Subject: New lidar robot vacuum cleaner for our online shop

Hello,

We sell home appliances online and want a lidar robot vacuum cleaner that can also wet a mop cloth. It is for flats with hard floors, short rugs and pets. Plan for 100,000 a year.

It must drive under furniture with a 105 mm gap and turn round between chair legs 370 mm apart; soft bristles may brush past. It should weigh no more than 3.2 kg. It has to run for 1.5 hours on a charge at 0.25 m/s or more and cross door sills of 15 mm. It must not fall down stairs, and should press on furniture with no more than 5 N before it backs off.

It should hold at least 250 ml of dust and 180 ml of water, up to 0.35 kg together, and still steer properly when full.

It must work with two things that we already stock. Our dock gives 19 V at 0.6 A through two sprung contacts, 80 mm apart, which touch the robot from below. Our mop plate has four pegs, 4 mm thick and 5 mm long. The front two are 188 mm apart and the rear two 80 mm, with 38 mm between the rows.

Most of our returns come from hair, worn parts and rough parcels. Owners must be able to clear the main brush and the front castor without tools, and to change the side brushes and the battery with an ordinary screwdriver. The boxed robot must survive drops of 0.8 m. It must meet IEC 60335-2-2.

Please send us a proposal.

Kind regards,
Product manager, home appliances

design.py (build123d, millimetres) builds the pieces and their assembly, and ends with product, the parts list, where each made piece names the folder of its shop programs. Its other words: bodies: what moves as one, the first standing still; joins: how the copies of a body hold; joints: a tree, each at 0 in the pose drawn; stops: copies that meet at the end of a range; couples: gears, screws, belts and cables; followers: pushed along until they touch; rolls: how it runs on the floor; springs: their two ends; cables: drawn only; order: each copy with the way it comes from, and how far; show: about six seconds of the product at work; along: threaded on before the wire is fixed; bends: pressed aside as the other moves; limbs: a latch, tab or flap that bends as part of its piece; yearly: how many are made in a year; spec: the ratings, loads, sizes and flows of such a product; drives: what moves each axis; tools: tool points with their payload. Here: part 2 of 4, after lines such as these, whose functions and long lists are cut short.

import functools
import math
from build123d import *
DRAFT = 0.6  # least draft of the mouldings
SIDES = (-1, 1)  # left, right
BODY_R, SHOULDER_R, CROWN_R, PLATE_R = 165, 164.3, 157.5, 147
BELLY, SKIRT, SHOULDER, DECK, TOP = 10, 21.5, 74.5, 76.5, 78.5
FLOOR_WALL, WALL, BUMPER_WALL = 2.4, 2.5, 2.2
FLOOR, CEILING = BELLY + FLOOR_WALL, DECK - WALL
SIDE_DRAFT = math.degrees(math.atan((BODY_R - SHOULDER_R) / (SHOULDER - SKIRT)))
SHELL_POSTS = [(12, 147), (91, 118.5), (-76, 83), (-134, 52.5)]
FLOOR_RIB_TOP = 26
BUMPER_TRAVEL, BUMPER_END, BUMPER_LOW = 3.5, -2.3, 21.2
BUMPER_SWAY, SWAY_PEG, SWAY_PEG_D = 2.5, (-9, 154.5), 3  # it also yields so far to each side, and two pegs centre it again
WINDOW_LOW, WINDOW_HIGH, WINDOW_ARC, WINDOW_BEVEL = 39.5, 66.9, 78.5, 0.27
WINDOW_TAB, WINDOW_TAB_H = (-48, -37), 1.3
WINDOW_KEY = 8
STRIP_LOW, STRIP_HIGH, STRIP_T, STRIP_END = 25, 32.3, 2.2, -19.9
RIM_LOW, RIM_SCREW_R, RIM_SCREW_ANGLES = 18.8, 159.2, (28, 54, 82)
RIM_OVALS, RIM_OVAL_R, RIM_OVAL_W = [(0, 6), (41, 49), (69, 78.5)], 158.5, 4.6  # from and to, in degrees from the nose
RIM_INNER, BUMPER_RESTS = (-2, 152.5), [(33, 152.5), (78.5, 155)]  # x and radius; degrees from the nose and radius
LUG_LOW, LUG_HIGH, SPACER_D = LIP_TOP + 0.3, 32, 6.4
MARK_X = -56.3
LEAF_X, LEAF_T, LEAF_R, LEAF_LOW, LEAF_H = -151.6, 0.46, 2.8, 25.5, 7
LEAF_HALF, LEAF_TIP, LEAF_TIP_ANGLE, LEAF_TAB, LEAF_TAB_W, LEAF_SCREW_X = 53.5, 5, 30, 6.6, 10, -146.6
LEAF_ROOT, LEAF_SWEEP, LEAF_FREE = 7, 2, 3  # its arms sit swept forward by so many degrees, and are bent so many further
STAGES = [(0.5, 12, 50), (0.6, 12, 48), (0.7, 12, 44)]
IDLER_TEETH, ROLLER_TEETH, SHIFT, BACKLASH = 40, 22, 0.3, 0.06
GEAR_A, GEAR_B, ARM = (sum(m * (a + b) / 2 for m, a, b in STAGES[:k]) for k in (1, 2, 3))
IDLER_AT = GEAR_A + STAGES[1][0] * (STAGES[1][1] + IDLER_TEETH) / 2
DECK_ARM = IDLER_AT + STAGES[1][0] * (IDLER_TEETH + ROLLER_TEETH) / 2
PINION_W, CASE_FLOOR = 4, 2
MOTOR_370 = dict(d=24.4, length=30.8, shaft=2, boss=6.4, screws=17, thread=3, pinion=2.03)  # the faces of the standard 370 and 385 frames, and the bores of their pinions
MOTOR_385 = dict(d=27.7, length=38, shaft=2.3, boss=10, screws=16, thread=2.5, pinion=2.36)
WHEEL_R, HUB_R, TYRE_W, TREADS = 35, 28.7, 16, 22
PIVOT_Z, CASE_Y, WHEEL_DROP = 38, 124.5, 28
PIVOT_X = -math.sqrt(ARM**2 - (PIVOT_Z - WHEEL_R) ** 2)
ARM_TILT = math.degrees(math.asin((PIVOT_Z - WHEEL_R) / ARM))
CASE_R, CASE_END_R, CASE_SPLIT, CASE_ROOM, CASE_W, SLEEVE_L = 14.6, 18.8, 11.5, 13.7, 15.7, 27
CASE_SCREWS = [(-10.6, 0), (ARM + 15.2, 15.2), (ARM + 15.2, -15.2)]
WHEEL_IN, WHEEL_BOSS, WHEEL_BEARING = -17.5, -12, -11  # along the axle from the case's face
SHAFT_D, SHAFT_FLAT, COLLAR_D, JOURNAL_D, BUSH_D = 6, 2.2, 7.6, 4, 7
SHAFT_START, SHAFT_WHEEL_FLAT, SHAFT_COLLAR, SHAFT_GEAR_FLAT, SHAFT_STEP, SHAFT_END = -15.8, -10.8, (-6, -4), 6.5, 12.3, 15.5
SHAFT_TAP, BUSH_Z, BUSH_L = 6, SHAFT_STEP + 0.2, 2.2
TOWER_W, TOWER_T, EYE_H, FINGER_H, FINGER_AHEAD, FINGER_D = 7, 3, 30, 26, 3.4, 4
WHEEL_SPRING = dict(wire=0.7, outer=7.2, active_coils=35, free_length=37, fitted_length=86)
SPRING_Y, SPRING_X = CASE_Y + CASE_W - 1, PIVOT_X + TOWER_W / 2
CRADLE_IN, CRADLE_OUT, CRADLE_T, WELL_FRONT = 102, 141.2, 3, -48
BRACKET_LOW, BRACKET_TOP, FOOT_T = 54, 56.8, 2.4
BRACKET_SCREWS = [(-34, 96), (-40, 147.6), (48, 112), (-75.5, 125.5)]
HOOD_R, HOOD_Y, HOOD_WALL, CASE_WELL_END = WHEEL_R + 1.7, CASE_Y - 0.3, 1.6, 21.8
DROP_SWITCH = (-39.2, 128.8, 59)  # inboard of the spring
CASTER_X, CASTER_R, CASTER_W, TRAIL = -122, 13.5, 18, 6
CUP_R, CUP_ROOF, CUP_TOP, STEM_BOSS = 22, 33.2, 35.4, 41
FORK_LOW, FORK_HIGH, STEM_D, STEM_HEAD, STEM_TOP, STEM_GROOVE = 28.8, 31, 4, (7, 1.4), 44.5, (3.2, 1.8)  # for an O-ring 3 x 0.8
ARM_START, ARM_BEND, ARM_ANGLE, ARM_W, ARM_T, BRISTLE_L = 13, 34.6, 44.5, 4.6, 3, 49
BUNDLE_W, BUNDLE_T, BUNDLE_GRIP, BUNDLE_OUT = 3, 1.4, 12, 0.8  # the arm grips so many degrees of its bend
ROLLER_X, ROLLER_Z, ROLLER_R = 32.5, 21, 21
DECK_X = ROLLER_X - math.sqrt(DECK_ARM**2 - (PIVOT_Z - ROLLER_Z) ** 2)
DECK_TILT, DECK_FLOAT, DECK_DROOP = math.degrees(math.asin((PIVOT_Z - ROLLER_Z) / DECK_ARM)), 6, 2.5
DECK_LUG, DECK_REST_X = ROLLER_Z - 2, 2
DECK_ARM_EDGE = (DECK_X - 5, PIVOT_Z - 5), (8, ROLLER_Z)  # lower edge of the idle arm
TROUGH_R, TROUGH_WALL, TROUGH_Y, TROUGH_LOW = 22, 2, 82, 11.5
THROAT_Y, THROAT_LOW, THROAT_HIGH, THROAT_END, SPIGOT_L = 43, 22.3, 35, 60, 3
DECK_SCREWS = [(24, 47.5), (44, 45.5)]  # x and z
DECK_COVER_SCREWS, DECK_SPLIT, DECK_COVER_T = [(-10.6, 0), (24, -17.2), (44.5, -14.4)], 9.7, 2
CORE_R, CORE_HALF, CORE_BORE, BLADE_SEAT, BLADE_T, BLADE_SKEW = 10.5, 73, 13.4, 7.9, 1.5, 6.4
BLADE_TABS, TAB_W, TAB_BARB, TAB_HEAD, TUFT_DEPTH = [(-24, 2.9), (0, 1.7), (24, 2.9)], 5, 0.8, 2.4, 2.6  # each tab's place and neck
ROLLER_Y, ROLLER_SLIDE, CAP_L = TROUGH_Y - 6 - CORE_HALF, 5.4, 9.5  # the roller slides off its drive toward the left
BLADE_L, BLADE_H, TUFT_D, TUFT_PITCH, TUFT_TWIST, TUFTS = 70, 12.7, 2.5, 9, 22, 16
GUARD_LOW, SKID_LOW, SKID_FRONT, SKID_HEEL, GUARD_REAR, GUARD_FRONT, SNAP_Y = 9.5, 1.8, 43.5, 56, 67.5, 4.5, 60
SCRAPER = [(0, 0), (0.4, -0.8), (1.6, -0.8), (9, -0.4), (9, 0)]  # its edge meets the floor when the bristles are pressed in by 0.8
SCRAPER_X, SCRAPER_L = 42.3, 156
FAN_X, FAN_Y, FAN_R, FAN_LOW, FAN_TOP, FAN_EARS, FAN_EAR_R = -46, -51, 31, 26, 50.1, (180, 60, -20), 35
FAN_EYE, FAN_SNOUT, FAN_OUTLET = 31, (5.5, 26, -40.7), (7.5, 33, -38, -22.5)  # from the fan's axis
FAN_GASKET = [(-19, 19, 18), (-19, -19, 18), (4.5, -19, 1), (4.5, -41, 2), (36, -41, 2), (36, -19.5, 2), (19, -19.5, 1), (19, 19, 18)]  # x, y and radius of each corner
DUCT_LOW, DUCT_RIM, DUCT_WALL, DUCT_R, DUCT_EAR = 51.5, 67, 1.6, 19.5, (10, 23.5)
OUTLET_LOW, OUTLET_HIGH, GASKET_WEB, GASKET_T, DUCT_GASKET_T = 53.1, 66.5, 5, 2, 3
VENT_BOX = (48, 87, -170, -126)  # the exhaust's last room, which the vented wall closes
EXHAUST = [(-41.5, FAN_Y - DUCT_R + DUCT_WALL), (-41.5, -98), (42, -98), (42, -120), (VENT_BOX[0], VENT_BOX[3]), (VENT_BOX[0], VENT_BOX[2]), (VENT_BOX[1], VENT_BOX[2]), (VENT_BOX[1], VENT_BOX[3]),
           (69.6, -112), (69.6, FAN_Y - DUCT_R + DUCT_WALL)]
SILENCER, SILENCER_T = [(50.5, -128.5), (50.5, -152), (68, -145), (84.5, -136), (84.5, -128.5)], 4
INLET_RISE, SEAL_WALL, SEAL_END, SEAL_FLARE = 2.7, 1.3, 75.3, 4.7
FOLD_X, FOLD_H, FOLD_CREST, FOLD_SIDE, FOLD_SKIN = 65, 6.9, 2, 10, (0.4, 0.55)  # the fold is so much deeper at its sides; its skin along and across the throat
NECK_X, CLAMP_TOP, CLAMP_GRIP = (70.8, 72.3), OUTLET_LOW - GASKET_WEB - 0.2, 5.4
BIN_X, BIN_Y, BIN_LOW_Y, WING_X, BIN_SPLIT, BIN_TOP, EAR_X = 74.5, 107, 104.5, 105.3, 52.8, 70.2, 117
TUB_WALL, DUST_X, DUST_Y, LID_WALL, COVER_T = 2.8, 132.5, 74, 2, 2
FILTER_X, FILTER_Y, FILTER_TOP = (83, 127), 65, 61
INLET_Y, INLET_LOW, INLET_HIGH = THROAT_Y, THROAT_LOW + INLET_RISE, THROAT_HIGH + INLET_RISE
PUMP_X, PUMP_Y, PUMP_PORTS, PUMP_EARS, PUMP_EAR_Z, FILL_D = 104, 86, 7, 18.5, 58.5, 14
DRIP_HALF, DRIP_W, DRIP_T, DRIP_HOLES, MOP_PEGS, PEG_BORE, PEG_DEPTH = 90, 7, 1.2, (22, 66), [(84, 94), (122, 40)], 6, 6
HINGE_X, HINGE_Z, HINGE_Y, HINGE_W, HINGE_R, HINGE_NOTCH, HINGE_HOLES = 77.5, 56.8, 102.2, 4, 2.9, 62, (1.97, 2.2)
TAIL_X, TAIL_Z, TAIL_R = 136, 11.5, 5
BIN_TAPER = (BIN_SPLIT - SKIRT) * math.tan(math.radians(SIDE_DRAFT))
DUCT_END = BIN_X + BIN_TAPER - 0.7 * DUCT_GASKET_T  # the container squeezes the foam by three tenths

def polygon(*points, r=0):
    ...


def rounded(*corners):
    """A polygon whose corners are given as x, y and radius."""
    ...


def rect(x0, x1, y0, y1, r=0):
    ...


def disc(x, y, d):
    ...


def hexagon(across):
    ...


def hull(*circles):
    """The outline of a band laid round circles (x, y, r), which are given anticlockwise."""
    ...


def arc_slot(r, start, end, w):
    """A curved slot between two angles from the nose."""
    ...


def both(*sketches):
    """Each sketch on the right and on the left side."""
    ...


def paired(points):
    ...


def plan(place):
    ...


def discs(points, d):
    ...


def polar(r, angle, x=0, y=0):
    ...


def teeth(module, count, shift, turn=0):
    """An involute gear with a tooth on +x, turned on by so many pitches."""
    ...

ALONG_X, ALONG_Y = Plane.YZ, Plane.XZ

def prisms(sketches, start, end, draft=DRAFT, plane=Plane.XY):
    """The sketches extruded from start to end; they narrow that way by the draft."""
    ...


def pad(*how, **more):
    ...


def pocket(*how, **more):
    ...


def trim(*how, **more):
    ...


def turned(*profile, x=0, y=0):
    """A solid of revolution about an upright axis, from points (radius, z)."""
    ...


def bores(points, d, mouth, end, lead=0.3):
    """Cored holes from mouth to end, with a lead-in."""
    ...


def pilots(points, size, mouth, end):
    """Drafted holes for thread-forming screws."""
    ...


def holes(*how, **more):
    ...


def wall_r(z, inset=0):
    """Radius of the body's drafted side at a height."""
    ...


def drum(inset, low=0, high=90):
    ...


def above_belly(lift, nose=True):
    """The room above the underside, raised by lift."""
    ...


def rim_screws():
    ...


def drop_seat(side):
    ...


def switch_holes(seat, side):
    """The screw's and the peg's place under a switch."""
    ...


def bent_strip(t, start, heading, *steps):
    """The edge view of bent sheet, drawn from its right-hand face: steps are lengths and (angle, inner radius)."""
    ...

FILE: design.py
# Bumper
def window_opening(inset=0):
    """The bevelled band with round ends that the window fills; a key in its upper edge centres it."""
    mid, half = (WINDOW_LOW + WINDOW_HIGH) / 2, (WINDOW_HIGH - WINDOW_LOW) / 2 - inset
    inner, outer = (half + (r - wall_r(mid)) * WINDOW_BEVEL for r in (158, 168))
    section = Plane.XZ * polygon((158, mid - inner), (168, mid - outer), (168, mid + outer), (158, mid + inner)).face()
    upper = Plane.XZ * polygon((158, mid), (168, mid), (168, mid + outer), (158, mid + inner)).face()
    with BuildPart() as p:
        revolve(Rot(0, 0, 180 - WINDOW_ARC) * section, Axis.Z, 2 * WINDOW_ARC)
        add([Rot(0, 0, 180 + way * WINDOW_ARC) * Solid.revolve(upper, 180, Axis((0, 0, mid), (-way, 0, 0))) for way in SIDES])
        pad(rect(-168, -159, inset - WINDOW_KEY / 2, WINDOW_KEY / 2 - inset), mid, WINDOW_HIGH - inset, 0)
    return p.part


def make_bumper():
    lugs = [hull((*polar(RIM_SCREW_R, 180 - a), 2.8), (*polar(BODY_R - 3.6, 180 - a), 2.6)) for a in RIM_SCREW_ANGLES]
    rests = [Rot(0, 0, 180 - a) * rect(r, BODY_R - 1.2, -0.8, 0.8) for a, r in BUMPER_RESTS]
    with BuildPart() as p:
        add(turned((wall_r(BUMPER_LOW), BUMPER_LOW), (SHOULDER_R, SHOULDER), (CROWN_R, TOP), (PLATE_R + 4.2, TOP), (PLATE_R + 4.2, TOP - 1.2), (CROWN_R - 0.6, TOP - 2.3),
                   (wall_r(73.2, BUMPER_WALL), 73.2), (wall_r(BUMPER_LOW, BUMPER_WALL), BUMPER_LOW)))
        pocket(polygon((BUMPER_END, 20), (BUMPER_END - 1.1, 74.5), (BUMPER_END - 7, 79), (170, 79), (170, 20)), -170, 170, 0, ALONG_Y)
        add(window_opening(), mode=Mode.SUBTRACT)
        pad(both(*lugs, *rests), LUG_HIGH, LUG_LOW)
        add(pilots(rim_screws(), 2.2, LUG_LOW, LUG_HIGH - 1.1), mode=Mode.SUBTRACT)
        mark = Rot(0, 0, math.degrees(math.acos(MARK_X / SHOULDER_R))) * prisms(polygon((163.6, 75.3), (164.8, 73), (166, 75.3)), -3, 3, 0, ALONG_Y)[0]
        add(mark.mirror(Plane.XZ), mode=Mode.SUBTRACT)
    return p.part


def make_window():
    edges = (WINDOW_LOW + 0.8, WINDOW_HIGH - 0.9 - WINDOW_TAB_H)
    tab = both(rect(-170, WINDOW_TAB[1], math.sqrt(wall_r(WINDOW_LOW, 2.8) ** 2 - WINDOW_TAB[0] ** 2), 170))
    with BuildPart() as p:
        add(window_opening(0.03))
        add(drum(0.5, 0, WINDOW_HIGH - 0.17) - drum(2.5), mode=Mode.INTERSECT)
        add([(s & drum(2)) - drum(3.2) for z in edges for s in prisms(tab, z, z + WINDOW_TAB_H, 0)])
    return p.part


def make_bumper_strip():
    corner = STRIP_HIGH - STRIP_LOW - 0.8
    with BuildPart() as p:
        add(turned(*[(wall_r(z, inset), z) for z, inset in ((STRIP_LOW, 0), (STRIP_LOW, -STRIP_T), (STRIP_HIGH, -STRIP_T), (STRIP_HIGH, 0))]))
        trim(rect(-170, STRIP_END - corner, 20, 40) + disc(STRIP_END - corner, STRIP_HIGH - corner, 2 * corner) + rect(-170, STRIP_END, 20, STRIP_HIGH - corner), -170, 170, 0, ALONG_Y)
    return p.part


def make_bumper_rim():
    """Closes the bumper under the chassis's lip; its spacers float in the lip's notches, and the leaf spring draws its pegs into their V."""
    with BuildPart() as p:
        add(turned((140, RIM_LOW), (BODY_R - 2.4, RIM_LOW), (BODY_R - 0.4, BUMPER_LOW - 0.7), (BODY_R - 0.4, BUMPER_LOW), (140, BUMPER_LOW)))
        pocket(disc(RIM_INNER[0], 0, 2 * RIM_INNER[1]), RIM_LOW, BUMPER_LOW, 0)
        pocket(both(*[arc_slot(RIM_OVAL_R, *ends, RIM_OVAL_W) for ends in RIM_OVALS]), RIM_LOW, RIM_LOW + 0.6, 0)
        pocket(polygon((BUMPER_END - 8, RIM_LOW - 0.1), (BUMPER_END - 0.5, BUMPER_LOW - 0.7), (BUMPER_END - 0.5, 22), (170, 22), (170, RIM_LOW - 0.1)), -170, 170, 0, ALONG_Y)
        pad(discs(rim_screws(), SPACER_D) + discs(paired([SWAY_PEG]), SWAY_PEG_D), BUMPER_LOW, LUG_LOW, 0)
        pocket(discs(rim_screws(), 4.6), RIM_LOW, RIM_LOW + 1.9, 0)
        holes(rim_screws(), 2.5, RIM_LOW + 1.9, LUG_LOW, 0.1)
    return p.part


def make_leaf_spring():
    """Its arms are bent further forward than they sit, and press the bumper out. Its origin lies on its back, in the middle of its lower edge."""
    rise, tip = CUP_TOP - LEAF_LOW - LEAF_R, (-LEAF_TIP_ANGLE, LEAF_R)
    half = bent_strip(LEAF_T, (0, 0), 90, LEAF_ROOT, (LEAF_SWEEP, LEAF_R), LEAF_HALF - LEAF_ROOT, tip, LEAF_TIP)
    with BuildPart() as p:
        pad(both(half), 0, LEAF_H, 0)
        pad(bent_strip(LEAF_T, (0, LEAF_H), 90, rise - LEAF_H, (-90, LEAF_R), LEAF_TAB), -LEAF_TAB_W / 2, LEAF_TAB_W / 2, 0, ALONG_Y)
        pocket(disc(LEAF_SCREW_X - LEAF_X, 0, 2.9), rise, 20, 0)
    return p.part


# Gears and wheel modules. Their origin is the motor's face: x runs to the axle, z away from the motor.
def pinion(motor):
    with BuildPart() as p:
        pad(teeth(STAGES[0][0], STAGES[0][1], SHIFT), 0, PINION_W, 0)
        holes([(0, 0)], motor["pinion"], 0, PINION_W, 0.2)
    return p.part


def make_pinion():
    return pinion(MOTOR_370)


def make_roller_pinion():
    return pinion(MOTOR_385)


def double_gear(stage, low, step, high):
    """The wheel of one stage with the pinion of the next."""
    (module, _, count), (next_module, next_count, _) = STAGES[stage : stage + 2]
    with BuildPart() as p:
        pad(teeth(module, count, -SHIFT, 0.5), low, step, 0)
        pad(teeth(next_module, next_count, SHIFT), step, high, 0)
        pocket(disc(0, 0, module * (count - 8)) - disc(0, 0, 6.5), low, low + 1, 0)
        holes([(0, 0)], 2.1, low, high, 0.2)
    return p.part


def make_first_gear():
    return double_gear(0, 2.6, 5.4, 9.4)


def make_second_gear():
    return double_gear(1, 6, 9, 13.3)


def flatted(clear=0):
    """The section of the wheel shaft at its squares."""
    return disc(0, 0, SHAFT_D + 2 * clear) & rect(*[way * (SHAFT_FLAT + clear) for way in SIDES * 2])


def make_wheel_gear():
    with BuildPart() as p:
        pad(teeth(STAGES[2][0], STAGES[2][2], -SHIFT, 0.5), 9.6, 13.3, 0)
        pocket(disc(0, 0, 24), SHAFT_STEP, 13.3, 0)
        pad(disc(0, 0, 8.6), 9.6, SHAFT_GEAR_FLAT + 0.1, 0)
        pocket(flatted(0.04), SHAFT_GEAR_FLAT, 14, 0)
    return p.part


def make_wheel_shaft():
    r, j, c = SHAFT_D / 2, JOURNAL_D / 2 - 0.02, COLLAR_D / 2
    with BuildPart() as p:
        add(turned((0, SHAFT_START), (r - 0.3, SHAFT_START), (r, SHAFT_START + 0.3), (r, SHAFT_COLLAR[0]), (c, SHAFT_COLLAR[0]), (c, SHAFT_COLLAR[1]), (r, SHAFT_COLLAR[1]),
                   (r, SHAFT_STEP - 0.3), (r - 0.3, SHAFT_STEP), (j, SHAFT_STEP), (j, SHAFT_END - 0.3), (j - 0.3, SHAFT_END), (0, SHAFT_END)))
        waste = disc(0, 0, 10) - rect(*[way * SHAFT_FLAT for way in SIDES * 2])
        add(prisms(waste, SHAFT_START, SHAFT_WHEEL_FLAT, 0) + prisms(waste, SHAFT_GEAR_FLAT, SHAFT_END, 0), mode=Mode.SUBTRACT)
        floor = SHAFT_START + SHAFT_TAP
        add(turned((0, SHAFT_START), (1.25, SHAFT_START), (1.25, floor), (1.025, floor), (1.025, floor + 2), (0, floor + 2.6)), mode=Mode.SUBTRACT)  # M2.5
    return p.part


def make_bush():
    r = BUSH_D / 2 + 0.04
    with BuildPart() as p:
        end = [(JOURNAL_D / 2, 0), (r - 0.4, 0), (r - 0.15, 0.2), (r, 0.2)]
        add(turned(*end, *[(x, BUSH_L - z) for x, z in end[::-1]]))
    return p.part


def face_screws(motor):
    return paired([(0, motor["screws"] / 2)])


def motor_seat(motor):
    """Cuts the holes for a motor's boss, which centres it, and for its face screws."""
    pocket([disc(0, 0, motor["boss"] + 0.1)] + discs(face_screws(motor), motor["thread"] + 0.3), 0, CASE_FLOOR, 0)


def wheel_case_outline(inset=0):
    return hull((0, 0, CASE_R - inset), (ARM, 0, CASE_END_R - inset))


def make_wheel_case():
    """Gear case and swing arm; the motor's sleeve is its inner pivot."""
    with BuildPart() as p:
        pad(wheel_case_outline() + discs(CASE_SCREWS[1:], 7.2), 0, CASE_SPLIT)
        pocket(wheel_case_outline(1.7) - discs(CASE_SCREWS, 5.2), CASE_SPLIT, CASE_FLOOR)
        add(prisms(disc(0, 0, 2 * CASE_R - 0.1), 0, -SLEEVE_L) + prisms([rect(way * (CASE_R - 1), way * (CASE_R + 1.4), -0.9, 0.9) for way in SIDES], 0, CRADLE_IN + 0.3 - CASE_Y)
            + prisms(disc(ARM, 0, 17), 0, WHEEL_BOSS) + prisms(disc(GEAR_A, 0, 5), CASE_FLOOR, 2.4, 0) + prisms(disc(GEAR_B, 0, 5), CASE_FLOOR, 5.8))
        pocket(disc(0, 0, 24.8), 0, -SLEEVE_L, -DRAFT)
        motor_seat(MOTOR_370)
        add(bores([(ARM, 0)], 12.94, SHAFT_COLLAR[0], WHEEL_BEARING) + prisms(disc(ARM, 0, 13.54), SHAFT_COLLAR[0], CASE_FLOOR, -1.5)  # seat of a 686 bearing
            + prisms(disc(ARM, 0, 11), WHEEL_BOSS, WHEEL_BEARING, 0)  # its lip keeps the wheel on
            + bores([(GEAR_A, 0)], 1.98, 2.4, 0.9, 0.2) + bores([(GEAR_B, 0)], 1.98, 5.8, 2.6, 0.2) + pilots(CASE_SCREWS, 2.2, CASE_SPLIT, CASE_FLOOR), mode=Mode.SUBTRACT)
    return p.part


def wheel_cover(side):
    """Lid of the gear case, with the tower that takes the spring, ends the drop and presses the drop switch."""
    upright = Rot(0, 0, -side * ARM_TILT)
    finger = upright * disc(-FINGER_AHEAD, -side * FINGER_H, FINGER_D)
    tower = upright * hull((0, 0, TOWER_W / 2), (0, -side * EYE_H, TOWER_W / 2)) + finger
    with BuildPart() as p:
        pad(wheel_case_outline(0.12) + discs(CASE_SCREWS[1:], 7), CASE_SPLIT, CASE_W)
        add(prisms(tower, CASE_W - TOWER_T, CASE_W, 0) + prisms(tower & disc(0, 0, 2 * CASE_R + 1), CASE_SPLIT, CASE_W, 0))
        pocket(wheel_case_outline(1.7) - discs(CASE_SCREWS, 7), CASE_SPLIT, CASE_ROOM, 0)
        add(prisms(disc(0, 0, 8), CASE_ROOM, 8.5) + prisms(disc(GEAR_A, 0, 5), CASE_ROOM, 9.6) + prisms(disc(GEAR_B, 0, 5), CASE_ROOM, 13.5, 0) + prisms(disc(ARM, 0, 11), CASE_ROOM, BUSH_Z, 0)
            + prisms(disc(0, 0, 8), CASE_W, CRADLE_OUT - 0.3 - CASE_Y, 0) + prisms(finger, CASE_W - TOWER_T, 2.5))
        pocket([upright * disc(0, -side * EYE_H, 2.6)] + discs(CASE_SCREWS, 2.5), 2, CASE_W, 0)
        pocket(discs(CASE_SCREWS, 4.6), CASE_W - 1.9, CASE_W, 0)
        add(bores([(0, 0)], 3.96, CRADLE_OUT - 0.3 - CASE_Y, 9.7) + bores([(GEAR_A, 0)], 2.05, 9.6, 13.1, 0.2) + bores([(GEAR_B, 0)], 2.05, 13.5, 14.8, 0.2)
            + bores([(ARM, 0)], BUSH_D, BUSH_Z, BUSH_Z + BUSH_L) + prisms(disc(ARM, 0, 5), BUSH_Z, CASE_W, 0), mode=Mode.SUBTRACT)
    return p.part


def make_left_wheel_cover():
    return wheel_cover(-1)


def make_right_wheel_cover():
    return wheel_cover(1)


def make_wheel_hub():
    """A dished wheel whose cup overlaps the bearing boss as a hair labyrinth."""
    out, mid = WHEEL_IN + TYRE_W, WHEEL_IN + TYRE_W / 2
    with BuildPart() as p:
        add(turned((0, WHEEL_IN), (5, WHEEL_IN), (5.1, -14.4), (11.2, -14.4), (11.45, out - 2), (HUB_R - 2.3, out - 2), (HUB_R - 2, WHEEL_IN), (HUB_R - 0.1, WHEEL_IN), (HUB_R, mid - 1), (HUB_R + 1.2, mid - 1),
                   (HUB_R + 1.2, mid + 1), (HUB_R, mid + 1), (HUB_R - 0.1, out), (9.5, out), (9.25, WHEEL_BOSS - 0.5), (4.1, WHEEL_BOSS - 0.5), (4.1, WHEEL_BEARING), (0, WHEEL_BEARING)))
        pad([Rot(0, 0, 60 * k) * rect(10.5, HUB_R - 1, -0.7, 0.7) for k in range(6)], out - 2, -14)
        pocket(flatted(0.06), WHEEL_BEARING, SHAFT_START - 0.2)
        pocket(disc(0, 0, 2.8), WHEEL_IN, WHEEL_BEARING, 0)
    return p.part


def make_tyre():
    out, mid = WHEEL_IN + TYRE_W, WHEEL_IN + TYRE_W / 2
    with BuildPart() as p:
        add(turned((HUB_R - 0.1, WHEEL_IN), (WHEEL_R - 0.8, WHEEL_IN), (WHEEL_R - 0.1, WHEEL_IN + 0.8), (WHEEL_R, mid), (WHEEL_R - 0.1, out - 0.8), (WHEEL_R - 0.8, out), (HUB_R + 0.4, out),
                   (HUB_R - 0.1, out - 0.5), (HUB_R, mid + 1), (HUB_R + 1.2, mid + 1), (HUB_R + 1.2, mid - 1), (HUB_R, mid - 1)))
        notch = lambda k: Rot(0, 0, 90 + ARM_TILT + 360 * k / TREADS) * rect(WHEEL_R - 2.3, WHEEL_R + 3, -2.4, 2.4, 1.6)
        add(prisms([notch(k + 0.5) for k in range(TREADS)], out, mid + 1, 1) + prisms([notch(k) for k in range(TREADS)], WHEEL_IN, mid - 1, 1), mode=Mode.SUBTRACT)
    return p.part


def make_left_wheel_bracket():
    with BuildPart() as p:
        add(make_right_wheel_bracket().mirror(Plane.XZ))
    return p.part


def make_right_wheel_bracket():
    """Closes the wheel's well and the cradles of wheel arm and roller deck. The gear case bears on its saddle, under a strut that reaches the top shell; the window in its roof ends the drop."""
    inner, outer, drop = CRADLE_IN - CRADLE_T, CRADLE_OUT + CRADLE_T + 0.2, math.radians(WHEEL_DROP)
    stop_x = PIVOT_X + (TOWER_W / 2 + (BRACKET_TOP - PIVOT_Z) * math.sin(drop)) / math.cos(drop)
    (ax, ay), (ox, oy), (rx, ry), (fx, fy) = BRACKET_SCREWS
    (screw, peg), anchor, eye = switch_holes(drop_seat, 1), SPRING_X + WHEEL_SPRING["fitted_length"] + 1.9, PIVOT_Z + EYE_H
    arch = lambda r, y0, y1: prisms(disc(0, WHEEL_R, 2 * r), -inner + 1, -outer, 0, ALONG_Y)[0] & prisms(rect(-45, 45, y0, y1), PIVOT_Z, 80)[0]
    hood = arch(HOOD_R + HOOD_WALL, inner, HOOD_Y + HOOD_WALL)
    with BuildPart() as p:
        pad(polygon((-71.7, inner), (-32, inner), (-32, CASE_Y - 0.8), (CASE_WELL_END + 2, CASE_Y - 0.8), (CASE_WELL_END + 2, outer), (-62, outer), (-71.7, 133)), PIVOT_Z, BRACKET_TOP)
        add(hood)
        pad([disc(ax, ay, 7) + rect(ax - 3.5, ax + 3.5, ay, inner + 1), disc(ox, oy, 7) + rect(ox - 3.5, ox + 3.5, outer - 1, oy), disc(fx, fy, 7) + rect(fx, -70.5, fy - 3.5, fy + 3.5),
             disc(rx, ry, 7) + rect(WHEEL_R, rx, ry - 3.5, ry + 3.5) + rect(WHEEL_R, WHEEL_R + 5.5, inner + 0.2, HOOD_Y + HOOD_WALL - 0.2)], PIVOT_Z, PIVOT_Z + FOOT_T, 0)
        # strut, and the beam with the spring's anchor; its rib slopes to leave room for the spring as the arm drops, and the hook lies on the cross rib
        pad(rect(-0.9, 0.9, HOOD_Y + 0.4, CASE_Y + 7) + rect(-7, 7, CASE_Y + 3.4, CASE_Y + 5.2), BRACKET_TOP, CEILING - 0.1)
        pad(rect(CASE_WELL_END + 1, anchor + 2.6, SPRING_Y - 4, SPRING_Y + 4, 1), BRACKET_LOW, BRACKET_TOP, 0)
        pad(rect(CASE_WELL_END + 1, CASE_WELL_END + 2.5, SPRING_Y - 4, SPRING_Y + 4), BRACKET_LOW, PIVOT_Z, 0)
        pad(rect(-20, anchor, SPRING_Y - 0.9, SPRING_Y + 0.9), BRACKET_TOP, eye - 4)
        pocket(polygon((-21, eye - 8), (anchor, eye - 5), (anchor, eye), (-21, eye)), -SPRING_Y - 1, -SPRING_Y + 1, 0, ALONG_Y)
        pad(rect(anchor - 0.9, anchor + 0.9, SPRING_Y - 3.6, SPRING_Y + 3.6), BRACKET_TOP, eye - WHEEL_SPRING["wire"] / 2)
        pad(disc(anchor, SPRING_Y, 3.9), BRACKET_TOP, CEILING - 0.5)
        # rooms of wheel, motor and gear case
        add([arch(HOOD_R, CRADLE_IN, HOOD_Y), *prisms(disc(*SHELL_POSTS[0], 10.6) + Pos(*SHELL_POSTS[0]) * rect(-3, 3, -6.5, 0), BRACKET_TOP, PIVOT_Z, -DRAFT)], mode=Mode.SUBTRACT)
        pocket(polygon((-80, CRADLE_IN), (-10, CRADLE_IN), (-10, CASE_Y - 2), (CASE_WELL_END, CASE_Y - 2), (CASE_WELL_END, CRADLE_OUT + 0.2), (-80, CRADLE_OUT + 0.2), (-80, 131.5), (-69.5, 131.5), (-69.5, 121), (-80, 121)), PIVOT_Z, BRACKET_LOW)
        pad(rect(PIVOT_X - 0.8, PIVOT_X + 0.8, CRADLE_IN, CASE_Y - 0.6), BRACKET_LOW, PIVOT_Z + CASE_R + 0.3, 0)
        add(prisms(rect(-7, 7, CASE_Y + 0.3, CASE_Y + CASE_SPLIT - 0.3), BRACKET_LOW, WHEEL_R + CASE_END_R - 1.5, 0)[0] - arm_seat(1) * prisms(wheel_case_outline(), 0, CASE_SPLIT)[0])
        # ribs that shut the pivot pins in, and the drop switch's seat
        add(prisms(rect(PIVOT_X - 4, PIVOT_X + 4, outer - 1, outer + 1.8), PIVOT_Z, PIVOT_Z + 5) + [prisms(rect(DECK_X - 1.4, DECK_X + 1.4, CRADLE_IN - 1, CRADLE_IN + 2.6), 72, PIVOT_Z, 0.5)[0] & hood])
        pad(hull((*screw, 2.1), (*peg, 2.1)), BRACKET_TOP, DROP_SWITCH[2], 0)
        pad(disc(*peg, 2), DROP_SWITCH[2], DROP_SWITCH[2] + 2, 0)
        pocket(rect(PIVOT_X - FINGER_AHEAD - FINGER_D / 2 - 0.6, stop_x, CASE_Y + 1.5, CRADLE_OUT - 0.3), BRACKET_LOW, BRACKET_TOP, 0)
        add(prisms([disc(PIVOT_X, PIVOT_Z, 2 * CASE_R - 0.1), disc(DECK_X, PIVOT_Z, 4.3)], -inner + 1, -CRADLE_IN - 1, 0, ALONG_Y) + prisms(disc(PIVOT_X, PIVOT_Z, 4.3), -CRADLE_OUT + 1, -outer - 0.2, 0, ALONG_Y)
            + prisms(discs(BRACKET_SCREWS, 2.9), PIVOT_Z, PIVOT_Z + FOOT_T, 0) + pilots([screw], 2.2, DROP_SWITCH[2], BRACKET_LOW), mode=Mode.SUBTRACT)
    return p.part


def spring_tube(spring):
    with BuildPart() as p:
        pad(disc(0, 0, spring["outer"]) - disc(0, 0, spring["outer"] - 2 * spring["wire"]), 0, spring["fitted_length"], 0)
    return p.part


def make_wheel_spring():
    return spring_tube(WHEEL_SPRING)

# Caster; the fork's origin lies on the floor under its stem
def make_caster_fork():
    cheek = polygon((-17.5, FORK_LOW), (-17.5, 21), (-9.5, 6), (5, 6), (12, 21), (12, FORK_LOW))
    with BuildPart() as p:
        add(turned((0, FORK_HIGH + 2), (4, FORK_HIGH + 2), (4, FORK_HIGH), (CUP_R - 0.8, FORK_HIGH), (CUP_R - 0.7, FORK_LOW), (0, FORK_LOW)))
        blank = prisms(both(rect(-17.5, 12, CASTER_W / 2 + 0.3, CASTER_W / 2 + 3)), FORK_LOW, 6)
        add([s & prisms(cheek, -20, 20, 0, ALONG_Y)[0] for s in blank])
        holes([(0, 0)], STEM_D - 0.08, FORK_LOW, FORK_HIGH + 2)
        pocket(disc(-TRAIL, CASTER_R, 2.94), -15, 15, 0, ALONG_Y)
    return p.part


def make_caster_wheel():
    half = CASTER_W / 2
    with BuildPart() as p:
        with BuildSketch(Plane.XZ):
            with BuildLine():
                for way in SIDES:
                    ThreePointArc((CASTER_R, 0), (CASTER_R - 0.85, way * half / 2), (CASTER_R - 3, way * (half - 0.3)))
                    Polyline((CASTER_R - 3, way * (half - 0.3)), (CASTER_R - 4.6, way * (half - 0.3)), (CASTER_R - 4.7, way * 1.2), (3.5, way * 1.2), (3.3, way * half), (1.95, way * half), (1.72, way * (half - 0.3)), (1.6, 0))
            make_face()
        revolve(axis=Axis.Z)
    return p.part


def make_caster_stem():
    """An O-ring in its groove, clear above the bearing, keeps the caster in and seals nothing; a hand pulls it through for cleaning."""
    r, (head_d, head_t), (groove_d, groove_w), low = STEM_D / 2, STEM_HEAD, STEM_GROOVE, STEM_BOSS
    with BuildPart() as p:
        add(turned((0, FORK_LOW - head_t), (head_d / 2, FORK_LOW - head_t), (head_d / 2, FORK_LOW), (r, FORK_LOW), (r, low), (groove_d / 2, low), (groove_d / 2, low + groove_w), (r, low + groove_w),
                   (r, STEM_TOP - 0.4), (r - 0.4, STEM_TOP), (0, STEM_TOP)))
    return p.part


# Side brush; its origin lies on its axis at BRUSH_Z
def arm_end():
    """Radius and height at which the bristles leave an arm."""
    return ARM_START + ARM_BEND * math.sin(math.radians(ARM_ANGLE)), 0.2 - ARM_BEND * (1 - math.cos(math.radians(ARM_ANGLE)))


def make_bristle_bundle():
    r, start = ARM_BEND - BUNDLE_T / 2, ARM_ANGLE - BUNDLE_GRIP
    with BuildPart() as p:
        pad(bent_strip(BUNDLE_T, polar(r, 90 - start, ARM_START, 0.2 - ARM_BEND), -start, (-BUNDLE_GRIP, r), BUNDLE_OUT), -BUNDLE_W / 2, BUNDLE_W / 2, 0, ALONG_Y)
    return p.part


def bundle_seats():
    return [Rot(0, 0, 120 * k) for k in range(3)]


def make_side_brush():
    bundle = make_bristle_bundle()
    arm = prisms(bent_strip(ARM_T, (7, 0.2 - ARM_T / 2), 0, ARM_START - 7, (-ARM_ANGLE, ARM_BEND - ARM_T / 2)), -4, 4, 0, ALONG_Y)[0] & prisms(rect(0, 45, -ARM_W / 2 - 0.1, ARM_W / 2 + 0.1), 2, -14, 1)[0]
    with BuildPart() as p:
        add(turned((0, -3.2), (8, -3.2), (11.5, -1.3), (12.5, 1.7), (12.4, 3.3), (9.5, 3.3), (9.4, 1.3), (5.6, 1.3), (5.5, 3.3), (0, 3.3)))
        add([seat * (arm - turned((0, -5), (10.5, -5), (10.5, 5), (0, 5)) - bundle) for seat in bundle_seats()])
        pocket(rect(-2.55, 2.55, -2.55, 2.55), 3.3, 0.3, 0)  # for a square shaft of 5
        pocket(disc(0, 0, 5.6), -3.2, -1.2, 0)
        pocket(disc(0, 0, 2.7), -3, 1, 0)
    return p.part


# Roller deck
def trough(r, lean):
    """The section of the roller's housing: a round roof on walls that lean by so much."""
    with BuildSketch() as s:
        with BuildLine():
            ThreePointArc((ROLLER_X - r, ROLLER_Z), (ROLLER_X, ROLLER_Z + r), (ROLLER_X + r, ROLLER_Z))
            Polyline((ROLLER_X + r, ROLLER_Z), (ROLLER_X + r + lean, TROUGH_LOW), (ROLLER_X - r - lean, TROUGH_LOW), (ROLLER_X - r, ROLLER_Z))
        make_face()
    return s.sketch


def trough_room():
    return prisms(trough(TROUGH_R, 0.12), -TROUGH_Y, TROUGH_Y, 0, ALONG_Y)[0] & prisms(rect(-10, 70, -TROUGH_Y + 2.6, TROUGH_Y - 2.6), TROUGH_LOW, 50)[0]


def throat(more=0, aside=0):
    return rect(-THROAT_Y - more - aside, THROAT_Y + more + aside, THROAT_LOW - more, THROAT_HIGH + more, 2 + more)


def make_roller_housing():
    outer, collar = TROUGH_R + TROUGH_WALL, THROAT_END - SPIGOT_L
    arm = polygon(*DECK_ARM_EDGE, (20, ROLLER_Z), (22, PIVOT_Z + 3.5), (DECK_X - 5, PIVOT_Z + 5.5))
    with BuildPart() as p:
        pad(trough(outer, -0.12), -TROUGH_Y, TROUGH_Y, 0, ALONG_Y)
        add([prisms(rect(ROLLER_X + 8, collar, -THROAT_Y - 2.1, THROAT_Y + 2.1), ROLLER_Z, end)[0] for end in (THROAT_LOW - 2, THROAT_HIGH + 2)])
        pad(throat(1.3), collar - 1, THROAT_END, 0, ALONG_X)
        add(prisms(arm, TROUGH_Y, TROUGH_Y - 4, 0, ALONG_Y)[0] & prisms(rect(-30, 40, -TROUGH_Y - 6, -TROUGH_Y + 3), 15, 50)[0])
        pad(Pos(DECK_X, PIVOT_Z) * hexagon(7.6), TROUGH_Y, CRADLE_IN - CRADLE_T - 0.3, plane=ALONG_Y)
        # ledges for the guard's snaps, lugs that rest on the chassis, bosses for the gear case
        pad(both(rect(ROLLER_X - outer - 1, ROLLER_X + outer + 1, SNAP_Y - 6, SNAP_Y + 6), rect(DECK_REST_X - 3, ROLLER_X, 28, 32)), DECK_LUG, ROLLER_Z, 0)
        add([prisms(rect(x - 2.9, x + 2.9, TROUGH_Y - 9, TROUGH_Y + 2), z + 3, 38, -DRAFT)[0] & prisms(rect(0, 60, 0, TROUGH_Y), 30, 60, 0)[0] for x, z in DECK_SCREWS])
        add(trough_room(), mode=Mode.SUBTRACT)
        pocket(throat(), THROAT_END, ROLLER_X + 8, plane=ALONG_X)
        for side, d in ((1, 11.2), (-1, 17.2)):
            pocket(disc(ROLLER_X, ROLLER_Z, d) + polygon((ROLLER_X - d / 2, ROLLER_Z), (ROLLER_X - d / 2 - 0.2, 10), (ROLLER_X + d / 2 + 0.2, 10), (ROLLER_X + d / 2, ROLLER_Z)), side * (TROUGH_Y - 9), side * (TROUGH_Y + 1), 0, ALONG_Y)
        add([ALONG_Y * b for b in pilots(DECK_SCREWS, 2.6, -TROUGH_Y, -TROUGH_Y + 7.5) + bores([(DECK_X, PIVOT_Z)], 3.96, CRADLE_IN - CRADLE_T - 0.3, TROUGH_Y + 0.7)], mode=Mode.SUBTRACT)
    return p.part


def deck_seat():
    return Plane((DECK_X, TROUGH_Y, PIVOT_Z), (*polar(1, -DECK_TILT)[:1], 0, polar(1, -DECK_TILT)[1]), (0, 1, 0)).location


def deck_ears():
    return [plan(deck_seat().inverse() * Pos(x, TROUGH_Y, z)) for x, z in DECK_SCREWS]


def deck_case_outline(inset=0):
    return hull((0, 0, CASE_R - inset), (GEAR_A, 0, 15.4 - inset)) + hull((GEAR_A, 0, 15.4 - inset), (IDLER_AT, 0, 15 - inset)) + hull((IDLER_AT, 0, 15 - inset), (DECK_ARM, 0, 10.2 - inset))


def make_deck_case():
    ears = deck_ears()
    with BuildPart() as p:
        pad(deck_case_outline() + discs(DECK_COVER_SCREWS[1:], 6), 0, DECK_SPLIT)
        pad(hull((*ears[0], 4), (*ears[1], 4), (DECK_ARM, 0, 6), (IDLER_AT, 0, 6)), 0, CASE_FLOOR, 0)
        pocket(deck_case_outline(1.7) - discs(DECK_COVER_SCREWS, 5.2), DECK_SPLIT, CASE_FLOOR)
        add(prisms(disc(DECK_ARM, 0, 17), 0, -3, 0) + prisms(disc(DECK_ARM, 0, 16), CASE_FLOOR, 3.4, 0) + prisms(disc(GEAR_A, 0, 5), CASE_FLOOR, 2.4, 0) + prisms(disc(IDLER_AT, 0, 4.6), CASE_FLOOR, 5.7))
        motor_seat(MOTOR_385)
        pocket(discs(ears, 2.9), 0, CASE_FLOOR, 0)
        add(bores([(DECK_ARM, 0)], 12.94, -3, 2) + prisms(disc(DECK_ARM, 0, 11), 2, 4, 0) + bores([(GEAR_A, 0)], 1.98, 2.4, 0.7, 0.2) + bores([(IDLER_AT, 0)], 1.98, 5.7, 0.7, 0.2)
            + pilots(DECK_COVER_SCREWS, 2.2, DECK_SPLIT, 1.2), mode=Mode.SUBTRACT)
    return p.part


def make_deck_cover():
    top, boss = DECK_SPLIT + DECK_COVER_T, CRADLE_IN - CRADLE_T - 0.3 - TROUGH_Y
    with BuildPart() as p:
        pad(deck_case_outline(0.1) + discs(DECK_COVER_SCREWS[1:], 5.8), DECK_SPLIT, top, 0)
        pad(disc(0, 0, 8), top, boss)
        pad(discs([(x, 0) for x in (GEAR_A, IDLER_AT, DECK_ARM)], 5), top, top + 0.6, 0)
        pocket(discs(DECK_COVER_SCREWS, 2.5), DECK_SPLIT, top, 0)
        add(bores([(0, 0)], 3.96, boss, top - 1) + bores([(GEAR_A, 0), (IDLER_AT, 0)], 2.05, DECK_SPLIT, 10.9, 0.2) + bores([(DECK_ARM, 0)], 3.1, DECK_SPLIT, 11.3, 0.2), mode=Mode.SUBTRACT)
    return p.part


def make_idler():
    with BuildPart() as p:
        pad(teeth(STAGES[1][0], IDLER_TEETH, -SHIFT, 0.5), 5.9, 9.4, 0)
        pocket(disc(0, 0, 19) - disc(0, 0, 6), 9.4, 8, 0)
        holes([(0, 0)], 2.1, 5.9, 9.4, 0.2)
    return p.part


def make_roller_gear():
    """The output gear with the hexagon that drives the roller."""
    with BuildPart() as p:
        pad(teeth(STAGES[1][0], ROLLER_TEETH, SHIFT), 5.9, 9.4, 0)
        add(turned((0, -3.2), (3.01, -3.2), (3.01, 2), (3.9, 2), (3.95, 5.9), (1.5, 9.4), (1.5, 10.8), (1.3, 11.1), (0, 11.1)))
        pad(hexagon(5), -3.2, -9)
        pocket(disc(0, 0, 2.4), -9, 7.4)
    return p.part


def tuft_seats():
    """Two rows in a V, as places along the core's z."""
    along = [(k - (TUFTS - 1) / 2) * TUFT_PITCH for k in range(TUFTS)]
    return [Rot(0, 0, row + TUFT_TWIST * (2 * abs(z) / along[-1] - 1)) * Pos(CORE_R, 0, z) * Rot(0, 90, 0) for row in (0, 180) for z in along]


def blade_seats():
    return [Rot(0, 0, row) * Pos(0, BLADE_SEAT, way * CORE_HALF / 2) * Rot(0, 90 + way * BLADE_SKEW, 0) for row in (0, 180) for way in SIDES]


def core_bore(way):
    """The room of one of the two long cores."""
    return turned((0, 0), (CORE_BORE / 2 - 0.7, 0), (CORE_BORE / 2, way * CORE_HALF), (0, way * CORE_HALF))


def core_moulding():
    """A tube with a slot for each blade, and windows for its tabs."""
    half = BLADE_T / 2 + 0.05
    seat = (prisms(rect(-BLADE_L / 2 - 0.2, BLADE_L / 2 + 0.2, -half, half), 0, -5, -DRAFT, ALONG_Y)
            + prisms([rect(x - TAB_W / 2 - 0.1, x + TAB_W / 2 + 0.1, -half, half) for x, _ in BLADE_TABS], 0, 4.5, DRAFT, ALONG_Y))
    with BuildPart() as p:
        pad(disc(0, 0, 2 * CORE_R), -CORE_HALF, CORE_HALF, 0)
        add([core_bore(way) for way in SIDES] + [place * s for place in blade_seats() for s in seat], mode=Mode.SUBTRACT)
    return p.part


def make_roller_core():
    hole = turned((0, 1), (TUFT_D / 2, 1), (TUFT_D / 2, -TUFT_DEPTH), (0, -TUFT_DEPTH - 0.3 * TUFT_D))
    with BuildPart() as p:
        add(core_moulding())
        add([seat * hole for seat in tuft_seats()], mode=Mode.SUBTRACT)
    return p.part


def blade_outline():
    """A strip with three barbed tabs, which catch inside the core."""
    tab = lambda neck: [(TAB_W / 2, 0), (TAB_W / 2, -neck), (TAB_W / 2 + TAB_BARB, -neck), (TAB_W / 2 - TAB_BARB, -neck - TAB_HEAD)]
    tabs = [(x + way * along, y) for x, neck in BLADE_TABS for way in SIDES for along, y in tab(neck)[::-way]]
    return [(-BLADE_L / 2, 0), *tabs, (BLADE_L / 2, 0), (BLADE_L / 2, BLADE_H), (-BLADE_L / 2, BLADE_H)]


def make_blade():
    with BuildPart() as p:
        pad(polygon(*blade_outline()), -BLADE_T / 2, BLADE_T / 2, 0)
    return p.part


def roller_end(hole, hub=None):
    """A plug for the core, with a flange that keeps hair off the bearing. It is hollow round a hub of that radius."""
    r = CORE_BORE / 2 - 0.03
    hollow = [(r - 1.6, -8), (r - 1.7, -0.5), (hub + 0.1, -0.5), (hub, -8)] if hub else []
    with BuildPart() as p:
        add(turned((0, 2), (4, 2), (4, 1.5), (13, 1.5), (13, 0), (r, 0), (r - 0.08, -8), *hollow, (0, -8)))
        add(hole, mode=Mode.SUBTRACT)
    return p.part


def make_drive_plug():
    return roller_end(prisms(hexagon(5.25), 2, -6.3))


def make_idle_plug():
    return roller_end(bores([(0, 0)], 2.96, 2, -6.3), 3.3)


def make_bearing_cap():
    with BuildPart() as p:
        add(turned((3.47, 0), (7.5, 0), (7.5, 1), (5.5, 1), (5.4, CAP_L), (3.9, CAP_L), (3.85, 5.5), (0, 5.5), (0, 4.2), (2.8, 4.2), (2.8, 3), (3.47, 3)))  # seat of a 683 bearing
    return p.part


def make_roller_guard():
    """A frame round the roller's mouth, with a skid behind it. Its four barbs have ramps of 45 degrees, so that it pulls off by the skid."""
    outer, top = TROUGH_R + TROUGH_WALL + 1.15, ROLLER_Z + 0.1
    sole = [(SKID_FRONT, SKID_LOW), (SKID_HEEL, SKID_LOW), (GUARD_REAR - 2, GUARD_LOW), (GUARD_REAR, GUARD_LOW), (GUARD_REAR - 0.1, TROUGH_LOW)]
    skid = polygon(*sole, (GUARD_REAR - 2.3, TROUGH_LOW), (SKID_HEEL - 0.6, SKID_LOW + 1.8), (SKID_FRONT + 2.6, SKID_LOW + 1.8), (SKID_FRONT + 0.1, SKID_LOW + 1))
    cheek = polygon((GUARD_FRONT, GUARD_LOW), (SKID_FRONT - 0.2, GUARD_LOW), *sole, (GUARD_FRONT, TROUGH_LOW))
    with BuildPart() as p:
        pad(skid, -TROUGH_Y + 2, TROUGH_Y - 2, 0, ALONG_Y)
        pad(rect(GUARD_FRONT, 13.2, -TROUGH_Y + 2, TROUGH_Y - 2), GUARD_LOW, TROUGH_LOW, 0)
        add([prisms(cheek, -TROUGH_Y, TROUGH_Y, 0, ALONG_Y)[0] & s for s in prisms(both(rect(0, 70, TROUGH_Y - 3.4, TROUGH_Y - 0.4)), SKID_LOW, TROUGH_LOW, 1)])
        pad(rect(ROLLER_X + TROUGH_R + 0.1, ROLLER_X + TROUGH_R + 1.7, -TROUGH_Y + 2, TROUGH_Y - 2), SKID_LOW + 1.2, TROUGH_LOW)
        pocket(rect(ROLLER_X - 9, ROLLER_X + 9, TROUGH_Y - 4, TROUGH_Y), TROUGH_LOW - 0.5, TROUGH_LOW, 0)
        keeper = ROLLER_Y - CORE_HALF - 3.5  # holds the bearing cap up, and the roller on its drive
        pad(rect(ROLLER_X - 4, ROLLER_X + 4, -TROUGH_Y + 2, keeper), GUARD_LOW, TROUGH_LOW, 0)
        pad(rect(ROLLER_X - 4, ROLLER_X + 4, keeper - 2, keeper), TROUGH_LOW, ROLLER_Z - 5.6)
        for way, root in ((-1, GUARD_LOW + 1), (1, SKID_LOW + 2.9)):
            x = lambda off: ROLLER_X + way * (outer + off)
            arm = polygon((x(-0.2), root), (x(1.6), root), (x(1.2), top + 3), (x(0.3), top + 3), (x(-0.75), top + 1.2), (x(-0.75), top), (x(-0.2), top))
            ramp = polygon((x(0.25), 0), (x(0), top - 0.15), (x(-1.05), top + 0.9), (x(-1.3), 0))
            add([prisms(arm, -80, 80, 0, ALONG_Y)[0] & s for s in prisms(both(rect(0, 70, SNAP_Y - 5, SNAP_Y + 5)), SKID_LOW, 30)])
            add([prisms(ramp, -80, 80, 0, ALONG_Y)[0] & s for s in prisms(both(rect(0, 70, SNAP_Y - 5.2, SNAP_Y + 5.2)), top + 1, 0, -DRAFT)], mode=Mode.SUBTRACT)
    return p.part


def make_scraper():
    with BuildPart() as p:
        pad(polygon(*SCRAPER), -SCRAPER_L / 2, SCRAPER_L / 2, 0, ALONG_Y)
    return p.part


def sleeve(*sections):
    """A body round the throat, through sections (x, how much wider than the throat, and how much more at its sides); toward the container it climbs to the inlet."""
    rise = lambda x: INLET_RISE * min(max((x - THROAT_END) / (NECK_X[0] - 1.2 - THROAT_END), 0), 1)
    return Solid.make_loft([(Pos(0, 0, rise(x)) * (ALONG_X.offset(x) * throat(*more))).wire() for x, *more in sections], True)


def fold(along=0, across=0):
    """The sections of the bellows' fold, moved inward by so much."""
    crest = [(FOLD_X + way * (FOLD_CREST / 2 - along), FOLD_H - across, FOLD_SIDE) for way in SIDES]
    return (THROAT_END - 0.2 + along, 2.55 - across), *crest, (NECK_X[0] - 1.2 - along, SEAL_WALL + 1.5 - across)


def seal_room(beyond=0):
    """The passage through the bellows, drawn on beyond its ends."""
    return sleeve((THROAT_END - SPIGOT_L - beyond, 1.25), (THROAT_END, 1.25), *fold(*FOLD_SKIN), (NECK_X[0] - 1.2, 0.3), (NECK_X[1] + 0.9, 0.3),
                  (SEAL_END, SEAL_FLARE - SEAL_WALL), *([(SEAL_END + beyond, SEAL_FLARE - SEAL_WALL)] if beyond else []))


def seal_form():
    front, back, neck = NECK_X[0] - 0.4, NECK_X[1] + 0.4, SEAL_WALL + 0.3
    with BuildPart() as p:
        add(sleeve((THROAT_END - SPIGOT_L, 2.55), *fold(), (front, neck + 1.2)))
        add([sleeve((front, neck), (back, neck)), sleeve((back, neck + 0.6), (NECK_X[1] + 1.3, neck + 0.6), (SEAL_END, SEAL_FLARE))])
    return p.part


def make_throat_seal():
    """A bellows of silicone, 30 Shore A. Its cuff is bonded on the deck's spigot with silicone adhesive, its neck is held in the chassis's wall, and its lip presses on the container.
    Only the thin fold moves as the deck floats; it is deepest at its sides, where it is sheared."""
    with BuildPart() as p:
        add(seal_form())
        add(seal_room(), mode=Mode.SUBTRACT)
    return p.part


def make_throat_clamp():
    """Slides down the notch in the chassis's wall onto the bellows' neck; the duct and the top shell keep it there."""
    (front, back), half = NECK_X, THROAT_Y + SEAL_WALL + 0.4
    forks = both(rect(front - 1.6, back + 1.6, half - 1.6, half + 2.6) - rect(front - 0.25, back + 0.25, half, half + 3))
    with BuildPart() as p:
        pad(rect(front - 0.2, back + 0.2, -half, half), CLAMP_TOP, INLET_HIGH + SEAL_WALL + 0.3)
        pad(forks, CLAMP_TOP, CLAMP_TOP - CLAMP_GRIP)
        pad(rect(front - 0.2, back + 0.2, 22, 36), CLAMP_TOP, OUTLET_HIGH + GASKET_WEB - 0.1)
    return p.part


# Air duct: one channel from the container to the fan, another from the fan to the left vents
def duct_outline(inset, end):
    return disc(FAN_X, FAN_Y, 2 * (DUCT_R - inset)) + rect(FAN_X, end, FAN_Y - DUCT_R + inset, FAN_Y + DUCT_R - inset)


def exhaust_outline(inset):
    with BuildSketch() as s:
        add(polygon(*EXHAUST))
        if inset:
            offset(amount=-inset, kind=Kind.INTERSECTION)
    return s.sketch


def outlet(more=0):
    return rect(FAN_Y - DUCT_R + 2 - more, FAN_Y + DUCT_R - 2 + more, OUTLET_LOW - more, OUTLET_HIGH + more, 1 if more else 0)


def duct_screws():
    return [(FAN_X + way * DUCT_EAR[0], FAN_Y + way * DUCT_EAR[1]) for way in SIDES]


def gasket_seat():
    """The flange's face, which leans as the container's front does."""
    return Pos(DUCT_END, 0, BIN_SPLIT) * Rot(0, SIDE_DRAFT, 0) * Pos(0, 0, -BIN_SPLIT) * ALONG_X.location


def duct_flange():
    size = outlet(GASKET_WEB).bounding_box()
    below, above = (prisms(rect(DUCT_END - 2.6, DUCT_END + 0.7, size.min.X, size.max.X), DUCT_LOW, end)[0] for end in (size.min.Y, size.max.Y))
    return below + above - gasket_seat() * prisms(outlet(GASKET_WEB + 1), 0, 2, 0)[0]


def make_duct():
    x0, x1, y0, y1 = VENT_BOX
    with BuildPart() as p:
        pad(duct_outline(0, DUCT_END - 2) + exhaust_outline(0), DUCT_LOW, DUCT_RIM)
        pad(rect(*VENT_BOX), DUCT_LOW, FLOOR_RIB_TOP)
        pad([hull((x, y, 3.5), ((x + FAN_X) / 2, (y + FAN_Y) / 2, 3.5)) for x, y in duct_screws()], DUCT_LOW, DUCT_LOW + DUCT_WALL, 0)
        add(prisms([duct_outline(DUCT_WALL, DUCT_END - 1), exhaust_outline(DUCT_WALL)], DUCT_RIM, OUTLET_LOW)
            + prisms(rect(x0 + DUCT_WALL, x1 - DUCT_WALL, y0, y1 - DUCT_WALL), DUCT_RIM, FLOOR_RIB_TOP + DUCT_WALL), mode=Mode.SUBTRACT)
        add(drum(WALL + 0.3), mode=Mode.INTERSECT)
        add(duct_flange())
        pocket(outlet(), DUCT_END - 3, DUCT_END + 1, 0, ALONG_X)
        pad(rect(ROLLER_X - 6, ROLLER_X + 6, FAN_Y - 3.8, FAN_Y - 2.2), DUCT_LOW, deck_top(), 0)  # the roller deck's upper stop
        pocket([Pos(FAN_X, FAN_Y) * s for s in (disc(0, 0, FAN_EYE - 1), rect(*FAN_OUTLET, 1))] + discs(duct_screws(), 2.8), DUCT_LOW, OUTLET_LOW, 0)
    return p.part


def deck_top():
    """Height of the roller housing's roof when it has floated right up."""
    return PIVOT_Z - DECK_ARM * math.sin(math.radians(DECK_TILT - DECK_FLOAT)) + TROUGH_R + TROUGH_WALL


def make_duct_cover():
    with BuildPart() as p:
        pad((duct_outline(0.15, DUCT_END - 2.6) + exhaust_outline(0.3)) & disc(0, 0, 2 * wall_r(DUCT_RIM, WALL + 0.3)), DUCT_RIM, DUCT_RIM + DUCT_WALL, 0)
        pad(duct_outline(DUCT_WALL + 0.15, DUCT_END - 4) - duct_outline(DUCT_WALL + 1.2, DUCT_END), DUCT_RIM, DUCT_RIM - 1.2, 0)
    return p.part


def make_duct_gasket():
    with BuildPart() as p:
        pad(outlet(GASKET_WEB) - outlet(), 0, DUCT_GASKET_T, 0)
    return p.part


def make_fan_gasket():
    with BuildPart() as p:
        pad(rounded(*FAN_GASKET) - disc(0, 0, FAN_EYE) - rect(*FAN_OUTLET, 1), 0, GASKET_T, 0)
    return p.part


def make_silencer():
    """Lines the floor of the room behind the vents."""
    with BuildPart() as p:
        pad(polygon(*SILENCER, r=2), 0, SILENCER_T, 0)
    return p.part


# Container
def bin_outline(inset, half=BIN_Y):
    with BuildSketch() as s:
        Circle(BODY_R - inset)
        add(rect(BIN_X + inset, 170, -half + inset, half - inset), mode=Mode.INTERSECT)
    return s.sketch


def wings(inset, thick):
    return (disc(0, 0, 2 * (BODY_R - inset)) - disc(0, 0, 2 * (BODY_R - inset - thick))) & rect(WING_X, 170, -170, 170)


def drain():
    return PUMP_X - PUMP_PORTS, PUMP_Y


def tub_room():
    return (prisms(bin_outline(TUB_WALL - 0.3), BIN_SPLIT, SKIRT + WALL)[0] + prisms(bin_outline(TUB_WALL - 0.3, BIN_LOW_Y), BIN_SPLIT, BELLY)[0]) & above_belly(WALL, False)


def drip_outline(more=0):
    return rect(drain()[0] - DRIP_W / 2 - more, drain()[0] + DRIP_W / 2 + more, -DRIP_HALF - more, DRIP_HALF + more, 1.5 + more)


def make_bin_tub():
    """The dust room, and round it the water tank. Its belly has the water's channel, and four sockets for the pegs of the mop plate."""
    rim, seat, pegs = BIN_TAPER, BIN_SPLIT - COVER_T, paired(MOP_PEGS)
    with BuildPart() as p:
        pad(bin_outline(0) + wings(0, 2.4), SKIRT, BIN_SPLIT, SIDE_DRAFT)
        add(prisms(bin_outline(0, BIN_LOW_Y), SKIRT, BELLY)[0] & above_belly(0.2, False).moved(Pos(0, 0, -0.2)))
        add(tub_room(), mode=Mode.SUBTRACT)
        pocket(bin_outline(rim + 1.1), seat, BIN_SPLIT, 0)
        inside = (prisms(rect(BIN_X + 1.7, DUST_X + 1.6, -DUST_Y - 1.6, DUST_Y + 1.6) - rect(BIN_X, DUST_X, -DUST_Y, DUST_Y), seat, BELLY + 1, -DRAFT)
                  + prisms(disc(*drain(), 6.6), seat, BELLY + 1, -DRAFT) + prisms(rect(TAIL_X - 9, TAIL_X + 9, -8.8, 8.8, 2), TAIL_Z + 9.5, BELLY + 1, -DRAFT)
                  + prisms(drip_outline(0.8), BELLY + 4.2, BELLY + 1, 0) + prisms(discs(pegs, PEG_BORE + 3.6), BELLY + PEG_DEPTH + 2, BELLY + 1, -DRAFT))
        add([s & above_belly(1, False) for s in inside])
        pocket(rect(TAIL_X - 7, TAIL_X + 7, -6.8, 6.8), TAIL_Z + 7.5, BELLY - 1, -DRAFT)
        add(prisms(disc(*drain(), 3.6), seat, BELLY - 1, -DRAFT) + prisms(drip_outline(0.1), BELLY - 1, BELLY + DRIP_T, 0)
            + prisms(rect(drain()[0] - 1.2, drain()[0] + 1.2, -DRIP_HOLES[-1] - 2, PUMP_Y), BELLY, BELLY + 2 * DRIP_T, 0) + prisms(discs(pegs, PEG_BORE), BELLY + PEG_DEPTH, BELLY - 1, -DRAFT), mode=Mode.SUBTRACT)
        pocket(rect(-INLET_Y, INLET_Y, INLET_LOW, INLET_HIGH, 2), BIN_X - 1, BIN_X + 4, 0, ALONG_X)
        for side in SIDES:  # lead-in of the shoulders that run on the rails
            pocket(polygon((BIN_X - 1, SKIRT), (BIN_X + 6, SKIRT), (BIN_X - 1, SKIRT + 2.3)), side * BIN_LOW_Y, side * (BIN_Y + 1), 0, ALONG_Y)
    return p.part


def make_drip_strip():
    """Closes the water's channel; its four holes wet the cloth across its width."""
    with BuildPart() as p:
        pad(drip_outline(), BELLY, BELLY + DRIP_T, 0)
        pocket(discs(paired([(drain()[0], y) for y in DRIP_HOLES]), 1.2), BELLY, BELLY + DRIP_T, 0)
    return p.part


def make_peg_sleeve():
    """Lines a socket and grips a peg of 4; its origin lies in the socket's mouth."""
    with BuildPart() as p:
        pad(disc(0, 0, PEG_BORE - 0.1), PEG_DEPTH, 0, -DRAFT)
        holes([(0, 0)], 3.8, 0, PEG_DEPTH)
    return p.part


def filter_window(more=0):
    return rect(FILTER_X[0] - more, FILTER_X[1] + more, -FILTER_Y - more, FILTER_Y + more, 2 + more)


def pump_screws():
    return [(PUMP_X + way * PUMP_EARS, PUMP_Y) for way in SIDES]


def hinge_lug():
    """The right one of the two lugs on which the lid turns."""
    return prisms(rect(HINGE_X - HINGE_R, HINGE_X + HINGE_R, HINGE_Y - HINGE_W / 2, HINGE_Y + HINGE_W / 2), BIN_SPLIT, HINGE_Z + HINGE_R)[0]
